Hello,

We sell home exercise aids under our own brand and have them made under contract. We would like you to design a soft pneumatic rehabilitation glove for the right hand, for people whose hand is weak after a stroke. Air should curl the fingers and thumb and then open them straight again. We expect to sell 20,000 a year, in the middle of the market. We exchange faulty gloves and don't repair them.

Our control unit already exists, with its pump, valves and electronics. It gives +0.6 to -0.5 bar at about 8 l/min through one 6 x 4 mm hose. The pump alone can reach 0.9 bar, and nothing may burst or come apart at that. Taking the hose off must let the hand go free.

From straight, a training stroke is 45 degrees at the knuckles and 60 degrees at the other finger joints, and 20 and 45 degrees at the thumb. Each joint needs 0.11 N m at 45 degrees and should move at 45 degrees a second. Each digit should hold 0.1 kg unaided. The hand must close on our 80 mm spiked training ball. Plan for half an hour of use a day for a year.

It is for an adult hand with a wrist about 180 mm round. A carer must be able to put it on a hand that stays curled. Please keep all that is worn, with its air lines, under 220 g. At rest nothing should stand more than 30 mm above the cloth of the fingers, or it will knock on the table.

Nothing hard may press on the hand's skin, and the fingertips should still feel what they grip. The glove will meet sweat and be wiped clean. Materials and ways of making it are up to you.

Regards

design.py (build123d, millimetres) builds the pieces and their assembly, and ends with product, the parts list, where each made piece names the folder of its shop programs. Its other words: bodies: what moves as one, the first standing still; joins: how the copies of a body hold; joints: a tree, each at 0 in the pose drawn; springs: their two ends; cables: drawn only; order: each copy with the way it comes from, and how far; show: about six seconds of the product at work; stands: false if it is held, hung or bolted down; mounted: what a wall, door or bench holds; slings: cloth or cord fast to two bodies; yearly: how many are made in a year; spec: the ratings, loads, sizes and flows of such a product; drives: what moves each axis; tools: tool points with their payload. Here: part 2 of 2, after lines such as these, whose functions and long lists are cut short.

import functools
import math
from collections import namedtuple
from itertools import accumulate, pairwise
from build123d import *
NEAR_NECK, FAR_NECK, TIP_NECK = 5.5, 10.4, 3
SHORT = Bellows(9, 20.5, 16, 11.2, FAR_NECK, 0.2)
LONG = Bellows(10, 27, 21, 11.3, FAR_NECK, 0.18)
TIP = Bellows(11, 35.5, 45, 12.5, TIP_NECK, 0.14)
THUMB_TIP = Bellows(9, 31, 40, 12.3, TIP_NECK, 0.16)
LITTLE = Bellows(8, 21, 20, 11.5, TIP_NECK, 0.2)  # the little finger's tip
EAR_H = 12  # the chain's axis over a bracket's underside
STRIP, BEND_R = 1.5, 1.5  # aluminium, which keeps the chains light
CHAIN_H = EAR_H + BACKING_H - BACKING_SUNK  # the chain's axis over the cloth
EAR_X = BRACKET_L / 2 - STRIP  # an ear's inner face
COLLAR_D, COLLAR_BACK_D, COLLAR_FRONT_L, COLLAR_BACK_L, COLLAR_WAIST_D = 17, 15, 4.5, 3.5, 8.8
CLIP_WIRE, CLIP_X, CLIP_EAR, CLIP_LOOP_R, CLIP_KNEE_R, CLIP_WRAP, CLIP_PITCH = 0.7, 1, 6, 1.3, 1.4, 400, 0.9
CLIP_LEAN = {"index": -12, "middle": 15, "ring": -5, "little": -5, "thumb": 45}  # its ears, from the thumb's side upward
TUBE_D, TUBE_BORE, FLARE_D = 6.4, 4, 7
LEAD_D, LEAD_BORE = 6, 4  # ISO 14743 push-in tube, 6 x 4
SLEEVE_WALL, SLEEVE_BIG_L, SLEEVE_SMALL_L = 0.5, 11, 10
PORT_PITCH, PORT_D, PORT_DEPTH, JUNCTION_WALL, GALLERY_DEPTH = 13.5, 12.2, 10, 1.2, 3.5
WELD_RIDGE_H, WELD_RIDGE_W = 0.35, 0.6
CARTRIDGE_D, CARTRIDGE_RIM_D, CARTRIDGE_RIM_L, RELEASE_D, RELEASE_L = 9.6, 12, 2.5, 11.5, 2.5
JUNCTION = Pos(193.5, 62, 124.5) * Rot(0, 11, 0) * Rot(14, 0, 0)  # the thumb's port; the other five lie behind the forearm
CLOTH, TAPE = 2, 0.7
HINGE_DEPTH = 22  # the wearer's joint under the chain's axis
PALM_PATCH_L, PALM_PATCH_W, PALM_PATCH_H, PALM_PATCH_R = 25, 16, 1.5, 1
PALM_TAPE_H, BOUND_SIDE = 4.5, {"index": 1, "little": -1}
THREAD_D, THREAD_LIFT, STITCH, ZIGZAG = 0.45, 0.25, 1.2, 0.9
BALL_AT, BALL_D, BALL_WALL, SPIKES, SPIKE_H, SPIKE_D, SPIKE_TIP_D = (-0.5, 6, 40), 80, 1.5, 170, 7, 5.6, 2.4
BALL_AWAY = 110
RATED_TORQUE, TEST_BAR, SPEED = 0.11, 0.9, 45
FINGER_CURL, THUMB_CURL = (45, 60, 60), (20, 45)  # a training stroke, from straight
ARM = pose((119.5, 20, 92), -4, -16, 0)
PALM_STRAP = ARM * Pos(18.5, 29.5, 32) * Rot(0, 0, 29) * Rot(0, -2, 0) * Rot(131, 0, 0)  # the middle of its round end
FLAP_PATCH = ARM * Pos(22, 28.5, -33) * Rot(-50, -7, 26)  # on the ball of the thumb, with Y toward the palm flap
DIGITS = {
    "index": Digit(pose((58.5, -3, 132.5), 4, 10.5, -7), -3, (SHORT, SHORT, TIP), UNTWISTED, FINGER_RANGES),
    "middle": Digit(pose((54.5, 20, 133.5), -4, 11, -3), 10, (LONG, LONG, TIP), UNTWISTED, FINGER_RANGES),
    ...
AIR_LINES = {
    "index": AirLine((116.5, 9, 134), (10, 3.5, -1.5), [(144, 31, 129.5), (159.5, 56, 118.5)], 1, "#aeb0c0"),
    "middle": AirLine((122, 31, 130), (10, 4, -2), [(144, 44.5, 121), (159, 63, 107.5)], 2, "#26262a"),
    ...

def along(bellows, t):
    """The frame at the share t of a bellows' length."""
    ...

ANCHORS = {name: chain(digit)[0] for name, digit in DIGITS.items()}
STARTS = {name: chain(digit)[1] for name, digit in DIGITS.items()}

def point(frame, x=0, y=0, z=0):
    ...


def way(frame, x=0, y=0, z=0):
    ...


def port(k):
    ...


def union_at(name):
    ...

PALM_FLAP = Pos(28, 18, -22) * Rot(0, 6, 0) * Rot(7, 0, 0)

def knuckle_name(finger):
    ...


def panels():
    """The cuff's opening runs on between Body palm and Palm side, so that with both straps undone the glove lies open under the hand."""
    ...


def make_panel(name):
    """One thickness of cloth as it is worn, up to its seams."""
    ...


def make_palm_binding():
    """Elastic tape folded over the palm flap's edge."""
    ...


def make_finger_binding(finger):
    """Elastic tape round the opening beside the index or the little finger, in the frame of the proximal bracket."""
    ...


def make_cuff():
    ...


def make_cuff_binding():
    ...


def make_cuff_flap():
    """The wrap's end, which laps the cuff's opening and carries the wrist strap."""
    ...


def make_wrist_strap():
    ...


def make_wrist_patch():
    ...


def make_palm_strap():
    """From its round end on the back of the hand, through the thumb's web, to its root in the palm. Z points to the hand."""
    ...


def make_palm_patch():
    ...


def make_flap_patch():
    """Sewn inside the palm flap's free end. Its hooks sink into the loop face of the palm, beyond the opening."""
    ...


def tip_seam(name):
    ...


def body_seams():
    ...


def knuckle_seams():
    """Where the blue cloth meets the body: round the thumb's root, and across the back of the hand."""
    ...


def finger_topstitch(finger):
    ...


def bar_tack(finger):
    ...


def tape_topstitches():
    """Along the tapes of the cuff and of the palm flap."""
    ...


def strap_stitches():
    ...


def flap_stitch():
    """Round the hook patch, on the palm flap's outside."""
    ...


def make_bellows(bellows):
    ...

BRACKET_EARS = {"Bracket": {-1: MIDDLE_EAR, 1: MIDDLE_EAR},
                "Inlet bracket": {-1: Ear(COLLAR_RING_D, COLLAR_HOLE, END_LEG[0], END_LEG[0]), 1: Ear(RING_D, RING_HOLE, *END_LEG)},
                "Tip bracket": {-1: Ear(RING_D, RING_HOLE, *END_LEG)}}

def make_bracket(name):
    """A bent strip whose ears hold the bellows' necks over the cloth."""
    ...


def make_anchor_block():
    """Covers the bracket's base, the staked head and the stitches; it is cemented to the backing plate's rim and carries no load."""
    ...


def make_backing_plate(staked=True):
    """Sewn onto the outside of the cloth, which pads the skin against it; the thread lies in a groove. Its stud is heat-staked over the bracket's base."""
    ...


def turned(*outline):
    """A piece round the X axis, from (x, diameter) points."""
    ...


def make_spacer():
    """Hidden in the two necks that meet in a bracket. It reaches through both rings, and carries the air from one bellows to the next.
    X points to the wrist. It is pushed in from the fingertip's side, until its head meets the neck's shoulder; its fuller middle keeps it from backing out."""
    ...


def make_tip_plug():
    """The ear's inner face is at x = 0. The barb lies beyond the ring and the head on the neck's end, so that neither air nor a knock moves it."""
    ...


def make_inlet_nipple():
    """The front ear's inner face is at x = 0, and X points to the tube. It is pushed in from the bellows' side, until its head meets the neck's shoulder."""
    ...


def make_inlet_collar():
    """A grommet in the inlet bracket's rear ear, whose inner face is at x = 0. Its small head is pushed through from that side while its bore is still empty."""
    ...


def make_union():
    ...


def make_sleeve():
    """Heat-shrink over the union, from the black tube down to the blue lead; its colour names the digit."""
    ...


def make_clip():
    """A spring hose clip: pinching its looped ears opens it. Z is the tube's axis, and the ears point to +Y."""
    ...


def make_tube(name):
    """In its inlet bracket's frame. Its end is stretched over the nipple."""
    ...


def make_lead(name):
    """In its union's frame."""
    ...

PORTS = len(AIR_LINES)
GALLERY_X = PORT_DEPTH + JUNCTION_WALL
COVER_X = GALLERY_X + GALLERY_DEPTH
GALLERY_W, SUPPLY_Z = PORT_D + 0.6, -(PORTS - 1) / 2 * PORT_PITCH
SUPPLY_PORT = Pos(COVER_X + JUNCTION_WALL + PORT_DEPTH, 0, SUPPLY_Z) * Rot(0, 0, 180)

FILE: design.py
def gallery_outline(inset):
    with BuildSketch() as outline:
        with Locations((0, SUPPLY_Z)):
            SlotCenterToCenter((PORTS - 1) * PORT_PITCH, GALLERY_W - 2 * inset, rotation=90)
    return outline.sketch


def port_hole(frame):
    return frame * turned((0, 0), (0, CARTRIDGE_D + 0.6), (0.5, CARTRIDGE_D), (PORT_DEPTH - 1, CARTRIDGE_D - 0.16), (PORT_DEPTH - 1, LEAD_BORE), (GALLERY_X + 0.5, LEAD_BORE - 0.1), (GALLERY_X + 0.5, 0))


def port_barrel(frame):
    return frame * turned((0, 0), (0, PORT_D - 0.2), (PORT_DEPTH, PORT_D + 0.1), (PORT_DEPTH, 0))


def make_junction_body():
    """Five ports for the leads, which open into one gallery."""
    ports = [Pos(0, 0, -k * PORT_PITCH) for k in range(PORTS)]
    with BuildPart() as body:
        extrude(Plane.YZ.offset(COVER_X) * gallery_outline(0), PORT_DEPTH - COVER_X, taper=1)
        add([port_barrel(frame) for frame in ports])
        extrude(Plane.YZ.offset(COVER_X) * gallery_outline(JUNCTION_WALL), -GALLERY_DEPTH, taper=1, mode=Mode.SUBTRACT)
        add([port_hole(frame) for frame in ports], mode=Mode.SUBTRACT)
    return body.part


def make_junction_cover():
    """Carries the supply port. Its lip locates it in the body, and its ridge melts into the body's rim in the ultrasonic weld."""
    middle = JUNCTION_WALL / 2
    with BuildPart() as cover:
        extrude(Plane.YZ.offset(COVER_X) * gallery_outline(0), JUNCTION_WALL, taper=1)
        extrude(Plane.YZ.offset(COVER_X) * gallery_outline(JUNCTION_WALL + 0.15), -1, taper=3)
        extrude(Plane.YZ.offset(COVER_X) * gallery_outline(JUNCTION_WALL + 1.3), -1, taper=-3, mode=Mode.SUBTRACT)
        with BuildSketch(Plane.XY.offset(SUPPLY_Z)) as ridge:
            with Locations((COVER_X, GALLERY_W / 2 - middle)):
                Polygon((0, -WELD_RIDGE_W / 2), (0, WELD_RIDGE_W / 2), (-WELD_RIDGE_H, 0), align=None)
        sweep(ridge.sketch, Plane.YZ.offset(COVER_X) * gallery_outline(middle).face().outer_wire())
        add(port_barrel(SUPPLY_PORT))
        add(port_hole(SUPPLY_PORT), mode=Mode.SUBTRACT)
    return cover.part


def make_cartridge():
    """Push-in cartridge for 6 mm tube, with its grab ring and seal; pressed into a port."""
    return turned((-CARTRIDGE_RIM_L, LEAD_D + 1.6), (-CARTRIDGE_RIM_L, CARTRIDGE_RIM_D - 0.6), (0.3 - CARTRIDGE_RIM_L, CARTRIDGE_RIM_D), (0, CARTRIDGE_RIM_D), (0, CARTRIDGE_D + 0.09),
                  (PORT_DEPTH - 1.6, CARTRIDGE_D - 0.06), (PORT_DEPTH - 1, CARTRIDGE_D - 0.8), (PORT_DEPTH - 1, LEAD_D - 0.1), (3, LEAD_D - 0.1), (3, LEAD_D + 2.6), (1, LEAD_D + 2.6), (1, LEAD_D + 1.6))


def make_release_collar():
    """The cartridge's collet: pushing it in frees the tube."""
    front = -CARTRIDGE_RIM_L - RELEASE_L
    return turned((front, LEAD_D + 0.8), (front, RELEASE_D - 1), (front + 0.5, RELEASE_D), (front + 1.7, RELEASE_D), (front + 1.7, LEAD_D + 1.6), (1, LEAD_D + 1.6), (1, LEAD_D + 2.5), (3, LEAD_D + 1.8), (3, LEAD_D + 0.1), (front + 0.5, LEAD_D + 0.1))


def make_ball():
    core = BALL_D / 2 - SPIKE_H
    spike = turned((core - 1, 0), (core - 1, SPIKE_D + 0.5), (BALL_D / 2 - 1, SPIKE_TIP_D + 0.4), (BALL_D / 2 - 0.3, SPIKE_TIP_D - 0.4), (BALL_D / 2, 1), (BALL_D / 2, 0))
    with BuildPart() as ball:
        Sphere(core, rotation=(90, 0, 0))
        add([Rot(0, 0, 137.5 * k) * Rot(0, math.degrees(math.asin(1 - 2 * (k + 0.5) / SPIKES)) if k else 90, 0) * spike for k in range(SPIKES)])
        Sphere(core - BALL_WALL, mode=Mode.SUBTRACT)
    return ball.part


# ---------------------------------------------------------------- where each copy stands
Copy = namedtuple("Copy", "key place body")
COPIES = {}
BELLOWS = {"Short bellows": SHORT, "Long bellows": LONG, "Tip bellows": TIP, "Thumb tip bellows": THUMB_TIP, "Little bellows": LITTLE}
BELLOWS_NAME = {kind: name for name, kind in BELLOWS.items()}
BACKWARD = Rot(0, 0, 180)


def put(piece, key, place, body="hand"):
    COPIES.setdefault(piece, []).append(Copy(key, place, body))


def copy(piece, key=None):
    return f"{piece}-{[c.key for c in COPIES[piece]].index(key) + 1}"


def links(name):
    return ["hand", *(f"{name} {link}" for link in (("proximal", "distal") if name == "thumb" else ("proximal", "middle", "distal")))]


def bracket_name(name, k):
    return "Inlet bracket" if k == 0 else "Tip bracket" if k == len(DIGITS[name].bellows) else "Bracket"


def bellows_copy(name, k):
    return copy(BELLOWS_NAME[DIGITS[name].bellows[k]], (name, k))


def hinge_cloths(name):
    """The panel that bends at each of a digit's joints."""
    if name == "thumb":
        return ["Thumb root", "Thumb back"]
    if name == "little":
        return [knuckle_name(name), "Little finger strip", "Little fingertip back"]
    return [knuckle_name(name), "Short finger strip" if name == "index" else "Long finger strip", "Fingertip back"]


def pad_name(name):
    return {"thumb": "Thumb pad", "little": "Little pocket"}.get(name, "Finger pocket")


for piece in ("Body back", "Body palm", "Palm side", "Palm flap", "Back panel"):
    put(piece, None, ARM * panels()[piece].frame)
put("Palm binding", None, ARM * PALM_FLAP)
for piece in ("Cuff", "Cuff binding", "Cuff flap", "Wrist strap", "Wrist hook patch"):
    put(piece, None, ARM)
put("Palm strap", None, PALM_STRAP)
put("Palm hook patch", None, PALM_STRAP * Pos(PALM_PATCH_L / 2, 0, CLOTH))
put("Flap hook patch", None, FLAP_PATCH)
put("Index binding", None, ANCHORS["index"][1], "index proximal")
put("Little binding", None, ANCHORS["little"][1], "little proximal")

for name, digit in DIGITS.items():
    anchors, bodies, line = ANCHORS[name], links(name), AIR_LINES[name]
    for k, piece in enumerate(hinge_cloths(name)):
        put(piece, name, anchors[2 if k == 2 else 1] * panels()[piece].frame, bodies[k + 1])
    put(pad_name(name), name, anchors[-2] * panels()[pad_name(name)].frame, bodies[-1])
    for k, (frame, body) in enumerate(zip(anchors, bodies)):
        put(bracket_name(name, k), (name, k), frame, body)
        put("Anchor block", (name, k), frame * Pos(0, 0, -EAR_H), body)
        put("Backing plate", (name, k), frame * Pos(0, 0, -EAR_H), body)
        if bracket_name(name, k) == "Bracket":
            put("Spacer", (name, k), frame * BACKWARD, body)
    for k, (kind, frame) in enumerate(zip(digit.bellows, STARTS[name])):
        put(BELLOWS_NAME[kind], (name, k), frame, bodies[k + 1])
    put("Tip plug", name, anchors[-1] * Pos(-EAR_X, 0, 0), bodies[-1])
    put("Inlet nipple", name, anchors[0] * Pos(EAR_X, 0, 0) * BACKWARD)
    put("Inlet collar", name, anchors[0] * Pos(-EAR_X, 0, 0))
    put("Wire clip", name, anchors[0] * Pos(CLIP_X, 0, 0) * Rot(CLIP_LEAN[name], 0, 0) * Rot(0, 90, 0))
    put(f"{name.title()} tube", None, anchors[0])
    put("Union", name, union_at(name))
    put(f"{name.title()} sleeve", None, union_at(name))
    put(f"{name.title()} lead", None, union_at(name))
put("Junction body", None, JUNCTION)
put("Junction cover", None, JUNCTION)
for key, frame in {**{name: port(line.port) for name, line in AIR_LINES.items()}, "supply": JUNCTION * SUPPLY_PORT}.items():
    put("Cartridge", key, frame)
    put("Release collar", key, frame)
put("Ball", None, Pos(BALL_AT), "ball")


def placed(piece, shape):
    return [c.place * shape for c in COPIES[piece]]


if __name__ == "__main__":
    assembly = Compound(children=[
        *placed("Cuff", make_cuff()),  # Cuff
        *placed("Cuff binding", make_cuff_binding()),  # Cuff binding
        *placed("Cuff flap", make_cuff_flap()),  # Cuff flap
        *placed("Wrist strap", make_wrist_strap()),  # Wrist strap
        *placed("Wrist hook patch", make_wrist_patch()),  # Wrist hook patch
        *placed("Palm strap", make_palm_strap()),  # Palm strap
        *placed("Palm hook patch", make_palm_patch()),  # Palm hook patch
        *placed("Flap hook patch", make_flap_patch()),  # Flap hook patch
        *placed("Palm binding", make_palm_binding()),  # Palm binding
        *placed("Index binding", make_finger_binding("index")),  # Index binding
        *placed("Little binding", make_finger_binding("little")),  # Little binding
        *placed("Body back", make_panel("Body back")),  # Body back
        *placed("Body palm", make_panel("Body palm")),  # Body palm
        *placed("Palm side", make_panel("Palm side")),  # Palm side
        *placed("Palm flap", make_panel("Palm flap")),  # Palm flap
        *placed("Back panel", make_panel("Back panel")),  # Back panel
        *placed("Index knuckle", make_panel("Index knuckle")),  # Index knuckle
        *placed("Inner knuckle", make_panel("Inner knuckle")),  # Inner knuckle
        *placed("Little knuckle", make_panel("Little knuckle")),  # Little knuckle
        *placed("Short finger strip", make_panel("Short finger strip")),  # Short finger strip
        *placed("Long finger strip", make_panel("Long finger strip")),  # Long finger strip
        *placed("Little finger strip", make_panel("Little finger strip")),  # Little finger strip
        *placed("Fingertip back", make_panel("Fingertip back")),  # Fingertip back
        *placed("Finger pocket", make_panel("Finger pocket")),  # Finger pocket
        *placed("Little fingertip back", make_panel("Little fingertip back")),  # Little fingertip back
        *placed("Little pocket", make_panel("Little pocket")),  # Little pocket
        *placed("Thumb root", make_panel("Thumb root")),  # Thumb root
        *placed("Thumb back", make_panel("Thumb back")),  # Thumb back
        *placed("Thumb pad", make_panel("Thumb pad")),  # Thumb pad
        *placed("Short bellows", make_bellows(SHORT)),  # Short bellows
        *placed("Long bellows", make_bellows(LONG)),  # Long bellows
        *placed("Tip bellows", make_bellows(TIP)),  # Tip bellows
        *placed("Thumb tip bellows", make_bellows(THUMB_TIP)),  # Thumb tip bellows
        *placed("Little bellows", make_bellows(LITTLE)),  # Little bellows
        *placed("Inlet bracket", make_bracket("Inlet bracket")),  # Inlet bracket
        *placed("Bracket", make_bracket("Bracket")),  # Bracket
        *placed("Tip bracket", make_bracket("Tip bracket")),  # Tip bracket
        *placed("Anchor block", make_anchor_block()),  # Anchor block
        *placed("Backing plate", make_backing_plate()),  # Backing plate
        *placed("Spacer", make_spacer()),  # Spacer
        *placed("Tip plug", make_tip_plug()),  # Tip plug
        *placed("Inlet nipple", make_inlet_nipple()),  # Inlet nipple
        *placed("Inlet collar", make_inlet_collar()),  # Inlet collar
        *placed("Wire clip", make_clip()),  # Wire clip
        *placed("Union", make_union()),  # Union
        *placed("Index tube", make_tube("index")),  # Index tube
        *placed("Index sleeve", make_sleeve()),  # Index sleeve
        *placed("Index lead", make_lead("index")),  # Index lead
        *placed("Middle tube", make_tube("middle")),  # Middle tube
        *placed("Middle sleeve", make_sleeve()),  # Middle sleeve
        *placed("Middle lead", make_lead("middle")),  # Middle lead
        *placed("Ring tube", make_tube("ring")),  # Ring tube
        *placed("Ring sleeve", make_sleeve()),  # Ring sleeve
        *placed("Ring lead", make_lead("ring")),  # Ring lead
        *placed("Little tube", make_tube("little")),  # Little tube
        *placed("Little sleeve", make_sleeve()),  # Little sleeve
        *placed("Little lead", make_lead("little")),  # Little lead
        *placed("Thumb tube", make_tube("thumb")),  # Thumb tube
        *placed("Thumb sleeve", make_sleeve()),  # Thumb sleeve
        *placed("Thumb lead", make_lead("thumb")),  # Thumb lead
        *placed("Junction body", make_junction_body()),  # Junction body
        *placed("Junction cover", make_junction_cover()),  # Junction cover
        *placed("Cartridge", make_cartridge()),  # Cartridge
        *placed("Release collar", make_release_collar()),  # Release collar
        *placed("Ball", make_ball()),  # Ball
    ])


# ---------------------------------------------------------------- the product
BLUE, BLACK = "#1c68c8 fabric", "#141416 fabric"
RUBBER, GLOSS = "#1e1e22 rubber", "#101014 plastic"


def made(name, material, finish, **more):
    return {name: {"folder": name.lower().replace(" ", "_"), "material": material, "finish": finish, **more}}


def bought(name, what, material, finish, **more):
    return {name: {"bought": what, "material": material, "finish": finish, **more}}


PIECES = {}
for piece in panels():
    PIECES |= made(piece, "fabric", BLACK if piece in ("Body back", "Body palm", "Palm side", "Palm flap") else BLUE)
for name in DIGITS:
    for piece in hinge_cloths(name):
        PIECES[piece]["flexible"] = True
for piece in ("Cuff", "Cuff flap", "Wrist hook patch", "Palm hook patch", "Flap hook patch"):
    PIECES |= made(piece, "fabric", BLACK)
for piece in ("Wrist strap", "Palm strap"):
    PIECES |= made(piece, "fabric", BLUE)
for piece in ("Cuff binding", "Palm binding", "Index binding", "Little binding"):
    PIECES |= bought(piece, f"elastic binding tape, cut to length ({piece.split()[0].lower()})", "fabric", "#202022 fabric")
for piece in BELLOWS:
    PIECES |= made(piece, "silicone", RUBBER, flexible=True)
for piece in BRACKET_EARS:
    PIECES |= made(piece, "aluminium 5052-H32", "anodised aluminium")
PIECES |= made("Anchor block", "ABS", GLOSS) | made("Backing plate", "ABS", GLOSS, set=True)
PIECES |= made("Inlet collar", "silicone", RUBBER)
for piece in ("Spacer", "Tip plug", "Inlet nipple", "Union"):
    PIECES |= made(piece, "PP", "#18181c plastic")
PIECES |= made("Wire clip", "stainless spring steel 301", "stainless steel", flexible=True)
for name, line in AIR_LINES.items():
    PIECES |= bought(f"{name.title()} tube", f"silicone hose {TUBE_D} x {TUBE_BORE}, cut to length ({name})", "silicone", RUBBER, tube=TUBE_D)
    PIECES |= bought(f"{name.title()} lead", f"polyurethane air hose 6 x 4, cut to length ({name})", "TPU", "#1560c0 plastic", tube=LEAD_D)
    PIECES |= bought(f"{name.title()} sleeve", f"heat-shrink sleeve 9 mm, 2:1, {SLEEVE_BIG_L + SLEEVE_SMALL_L} long", "TPE", f"{line.colour} plastic")
PIECES |= made("Junction body", "ABS", "#e8e8e6 plastic") | made("Junction cover", "ABS", "#e8e8e6 plastic")
CARTRIDGE = "push-in pneumatic cartridge, 6 mm tube, 10 bar"
PIECES |= bought("Cartridge", CARTRIDGE, "stainless steel 304", "stainless steel", grams=1.2) | bought("Release collar", CARTRIDGE, "acetal (POM)", "#ecece8 plastic", grams=0.3)
PIECES |= bought("Ball", "spiked massage ball, 80 mm", "PVC", "#f3d24a plastic", prop=True)

BODIES = {"hand": []}
for piece, copies in COPIES.items():
    for k, c in enumerate(copies):
        BODIES.setdefault(c.body, []).append(f"{piece}-{k + 1}")

# The palm's flap and strap and the cuff's flap are sewn on the little finger's side of the opening only, and lap it
JOINS = [[f"{a}-1", f"{b}-1", "sew"] for a, b in [
    ("Cuff", "Body back"), ("Cuff", "Body palm"), ("Cuff", "Palm side"), ("Body back", "Body palm"), ("Body back", "Palm side"), ("Body back", "Back panel"),
    ("Palm side", "Palm flap"), ("Palm flap", "Palm binding"), ("Palm flap", "Flap hook patch"), ("Cuff", "Cuff binding"), ("Cuff", "Cuff flap"), ("Cuff flap", "Wrist strap"), ("Wrist strap", "Wrist hook patch"),
    ("Palm side", "Palm strap"), ("Palm strap", "Palm hook patch"), ("Body back", "Thumb root"), ("Body palm", "Thumb root")]]
JOINS += [["Junction body-1", "Junction cover-1", "weld"], ["Junction cover-1", copy("Cartridge", "supply"), "press"]]
JOINTS, DRIVES, SLINGS, SPRINGS = [], [], [], []
for name, digit in DIGITS.items():
    bodies, cloths = links(name), [copy(piece, name) for piece in hinge_cloths(name)]
    tube, lead, union = f"{name.title()} tube-1", f"{name.title()} lead-1", copy("Union", name)
    JOINS += [[a, b, "sew"] for a, b in pairwise([*([] if name == "thumb" else ["Back panel-1"]), *cloths, copy(pad_name(name), name)])]
    backs = ["Body back-1" if name == "thumb" else "Back panel-1", *cloths]
    for k in range(len(bodies)):
        plate = copy("Backing plate", (name, k))
        JOINS += [[plate, copy(bracket_name(name, k), (name, k)), "stake"], [plate, copy("Anchor block", (name, k)), "glue"]]
        JOINS += [[plate, cloth, "sew"] for cloth in backs[k:k + 2 if k else 1]]
    JOINS.append([copy(pad_name(name), name), cloths[-2], "sew"])
    JOINS += [[tube, copy("Inlet nipple", name), "press"], [tube, copy("Wire clip", name), "clamp"], [tube, copy("Inlet collar", name), "press"],
              [tube, union, "press"], [lead, union, "press"], [f"{name.title()} sleeve-1", tube, "press"],
              [lead, copy("Cartridge", name), "press"], ["Junction body-1", copy("Cartridge", name), "press"], [copy("Inlet collar", name), copy("Inlet bracket", (name, 0)), "snap"]]
    barbs = [copy("Inlet nipple", name), *(copy("Spacer", (name, k)) for k in range(1, len(digit.bellows))), copy("Tip plug", name)]
    SLINGS.append([copy(pad_name(name), name), *bodies[-2:]])
    for k, (kind, (joint, most)) in enumerate(zip(digit.bellows, digit.ranges.items())):
        middle, bellows = STARTS[name][k] * along(kind, 0.5), bellows_copy(name, k)
        JOINS += [[bellows, barbs[k + 1], "snap" if kind.neck == TIP_NECK else "press"], [bellows, copy(bracket_name(name, k + 1), (name, k + 1)), "snap"]]
        SPRINGS.append({"copy": bellows, "from": [bodies[k], STARTS[name][k].position], "to": [bodies[k + 1], (STARTS[name][k] * along(kind, 1)).position]})
        # The hinge is the wearer's own joint, over which the cloth bends and stretches
        JOINTS.append({"name": f"{name} {joint}", "type": "hinge", "on": bodies[k], "moves": bodies[k + 1], "at": point(middle, 0, 0, -HINGE_DEPTH), "axis": way(middle, 0, 1),
                       "range": [-kind.bend, most - kind.bend], "flexes": cloths[k]})
        # All fourteen share one air supply and move together.
        DRIVES.append({"joint": f"{name} {joint}", "by": [barbs[k], cloths[k]], "rated": RATED_TORQUE, "peak": kind.peak, "speed": SPEED})
for finger in BOUND_SIDE:
    JOINS += [[f"{finger.title()} binding-1", copy(piece, finger), "sew"] for piece in hinge_cloths(finger)[:2]]
    SLINGS.append([f"{finger.title()} binding-1", *links(finger)[1:3]])

def step(name, frame=None, direction=(0, 0, 1), travel=30):
    return {"put": [name], "from": way(frame, *direction), "travel": travel} if frame else {"put": [name]}


def lowered(name, frame, reach):
    """Lowered onto the chain's axis, then pushed so far along it."""
    return {"put": [name], "path": [way(frame, -1) * reach, way(frame, 0, 0, 1) * 25]}


def chain_steps(name):
    """The collar is buttoned into the rear ear first. Each bellows is let in with its folds pressed shut and its near neck is buttoned in;
    the nipple or spacer is pushed through it into that neck on a rod, with soapy water, and then its far neck is buttoned in.
    Last, the tube is threaded through the collar and the pinched clip onto the nipple."""
    anchors = ANCHORS[name]
    steps = [lowered(copy("Inlet collar", name), anchors[0], -STRIP - COLLAR_BACK_L - 1), step(copy("Wire clip", name), anchors[0])]
    for k, frame in enumerate(anchors[1:]):
        fitting = copy("Spacer", (name, k)) if k else copy("Inlet nipple", name)
        steps += [lowered(bellows_copy(name, k), frame, STRIP + DIGITS[name].bellows[k].neck + 0.5), {"put": [fitting], "along": bellows_copy(name, k)}]
    return [*steps, step(copy("Tip plug", name), anchors[-1], (1, 0, 0), 15), {"put": [f"{name.title()} tube-1"], "in_place": "threaded"}]


ORDER = [step("Cuff-1"), step("Cuff binding-1", ARM, (-1, 0, 0)), step("Body back-1", ARM), step("Back panel-1", ARM)]
for name in DIGITS:
    ORDER += [step(copy(piece, name), ANCHORS[name][min(k + 1, len(DIGITS[name].bellows) - 1)], (1, 0, 0), 40) for k, piece in enumerate(hinge_cloths(name))]
# The plates are sewn on, and the brackets staked and covered, while the digits are still open underneath
ORDER += [step(copy("Backing plate", (name, k)), frame) for name in DIGITS for k, frame in enumerate(ANCHORS[name])]
ORDER += [step(copy(piece, (name, k)), frame) for name in DIGITS for k, frame in enumerate(ANCHORS[name]) for piece in (bracket_name(name, k), "Anchor block")]
ORDER += [step(copy(pad_name(name), name), ANCHORS[name][-2] * panels()[pad_name(name)].frame, (0, 0, -1)) for name in DIGITS]
ORDER += [step(f"{finger.title()} binding-1", ANCHORS[finger][1], (0, side, 0)) for finger, side in BOUND_SIDE.items()]
ORDER += [{"group": "palm flap", "steps": [step("Palm flap-1"), step("Flap hook patch-1", FLAP_PATCH, (0, -1, 0), 15), step("Palm binding-1", ARM, (0, 0, -1))]},
          *(step(name, ARM, (0, 0, -1), 50) for name in ("Body palm-1", "Palm side-1", "@palm flap", "Cuff flap-1"))]
ORDER += [{"group": "wrist strap", "steps": [step("Wrist strap-1"), step("Wrist hook patch-1", ARM, (0, -1, -1), 15)]}, step("@wrist strap", ARM, (0, 1, 0), 50),
          {"group": "palm strap", "steps": [step("Palm strap-1"), step("Palm hook patch-1", PALM_STRAP, travel=15)]}, {"put": ["@palm strap"], "in_place": "threaded"}]
for name in DIGITS:
    ORDER += [*chain_steps(name), step(copy("Union", name), union_at(name), (1, 0, 0), 20),
              step(f"{name.title()} sleeve-1", union_at(name), (1, 0, 0), 25), step(f"{name.title()} lead-1", union_at(name), (1, 0, 0), 25)]
ORDER += [{"group": "junction", "steps": [step("Junction body-1"), step("Junction cover-1", JUNCTION, (1, 0, 0)),
                                          *({"put": [copy("Cartridge", c.key), copy("Release collar", c.key)], "from": way(c.place, -1), "travel": 15} for c in COPIES["Cartridge"])]},
          step("@junction", JUNCTION, (1, 0, 0)), {"put": ["Ball-1"], "from": [-0.3, 0.5, -1], "travel": 90}]

OPEN = {joint["name"]: joint["range"][0] for joint in JOINTS}
HOLD = {joint["name"]: 0 for joint in JOINTS}
FIST = {f"{name} {joint}": bend - kind.bend for name, digit in DIGITS.items() for joint, kind, bend in zip(digit.ranges, digit.bellows, THUMB_CURL if name == "thumb" else FINGER_CURL)}
JOINTS.append({"name": "ball", "type": "slide", "on": "hand", "moves": "ball", "at": BALL_AT, "axis": [-1, 0, 0], "range": [0, BALL_AWAY], "loose": True, "after": OPEN})
SHOW = [{"move": move, "seconds": seconds} for move, seconds in ((OPEN, 0.9), ({"ball": BALL_AWAY}, 0.5), (FIST, 1.6), (OPEN, 1.6), ({"ball": 0}, 0.5), (HOLD, 0.9))]


def thread(colour, holes, body_of=lambda hole: "hand"):
    return {"d": THREAD_D, "finish": f"{colour} fabric", "through": [[body_of(hole), hole] for hole in holes]}


def tip_thread(name):
    """The seam round a digit's tip; each stitch goes with the link that it lies on."""
    last_joint = STARTS[name][-1] * along(DIGITS[name].bellows[-1], 0.5)
    return thread("#4aa6e6", tip_seam(name), lambda hole: links(name)[-1 if (hole - last_joint.position).dot(way(last_joint, 1)) > 0 else -2])


THREADS = [*map(tip_thread, DIGITS), *(thread("#4aa6e6", holes) for holes in knuckle_seams()), *(thread("#10448c", holes) for holes in strap_stitches()),
           *(thread("#4c4c50", holes) for holes in body_seams()), *(thread("#38383c", holes) for holes in (*tape_topstitches(), flap_stitch()))]
for finger in BOUND_SIDE:
    THREADS += [thread("#38383c", finger_topstitch(finger), lambda hole: links(finger)[1]), thread("#141416", bar_tack(finger), lambda hole: links(finger)[2])]

product = {
    "name": "Soft pneumatic rehabilitation glove",
    "yearly": 20000,
    "pieces": PIECES,
    "bodies": BODIES,
    "joins": JOINS,
    "joints": JOINTS,
    "slings": SLINGS,
    "springs": SPRINGS,
    "drives": DRIVES,
    # The payload is what one digit holds unaided
    "tools": [{"on": copy(pad_name(name), name), "at": point(ANCHORS[name][-1], 8 * digit.girth, 0, -CHAIN_H - 17 * digit.girth), "payload_kg": 0.1} for name, digit in DIGITS.items()],
    # The glove has no electrics. Its one supply is air from the separate control unit, +0.6 to -0.5 bar at about 8 l/min: the junction's
    # supply port feeds five leads, and each lead feeds all the bellows of one digit. Freeing the supply hose vents them all.
    "cables": THREADS,
    "order": ORDER,
    "show": SHOW,
    "stands": False,
    "mounted": ["Cuff-1"],  # it is worn, and the hand and wrist inside it carry it
    "spec": {"grams": 170,
             "flows": [{"of": "air", "bar": TEST_BAR, "in": point(JUNCTION * SUPPLY_PORT, 5), "out": (STARTS[name][-1] * along(digit.bellows[-1], 0.5)).position, "bore": 2}
                       for name, digit in DIGITS.items()]},  # a line has no outlet: it ends in the chamber of its last bellows
}
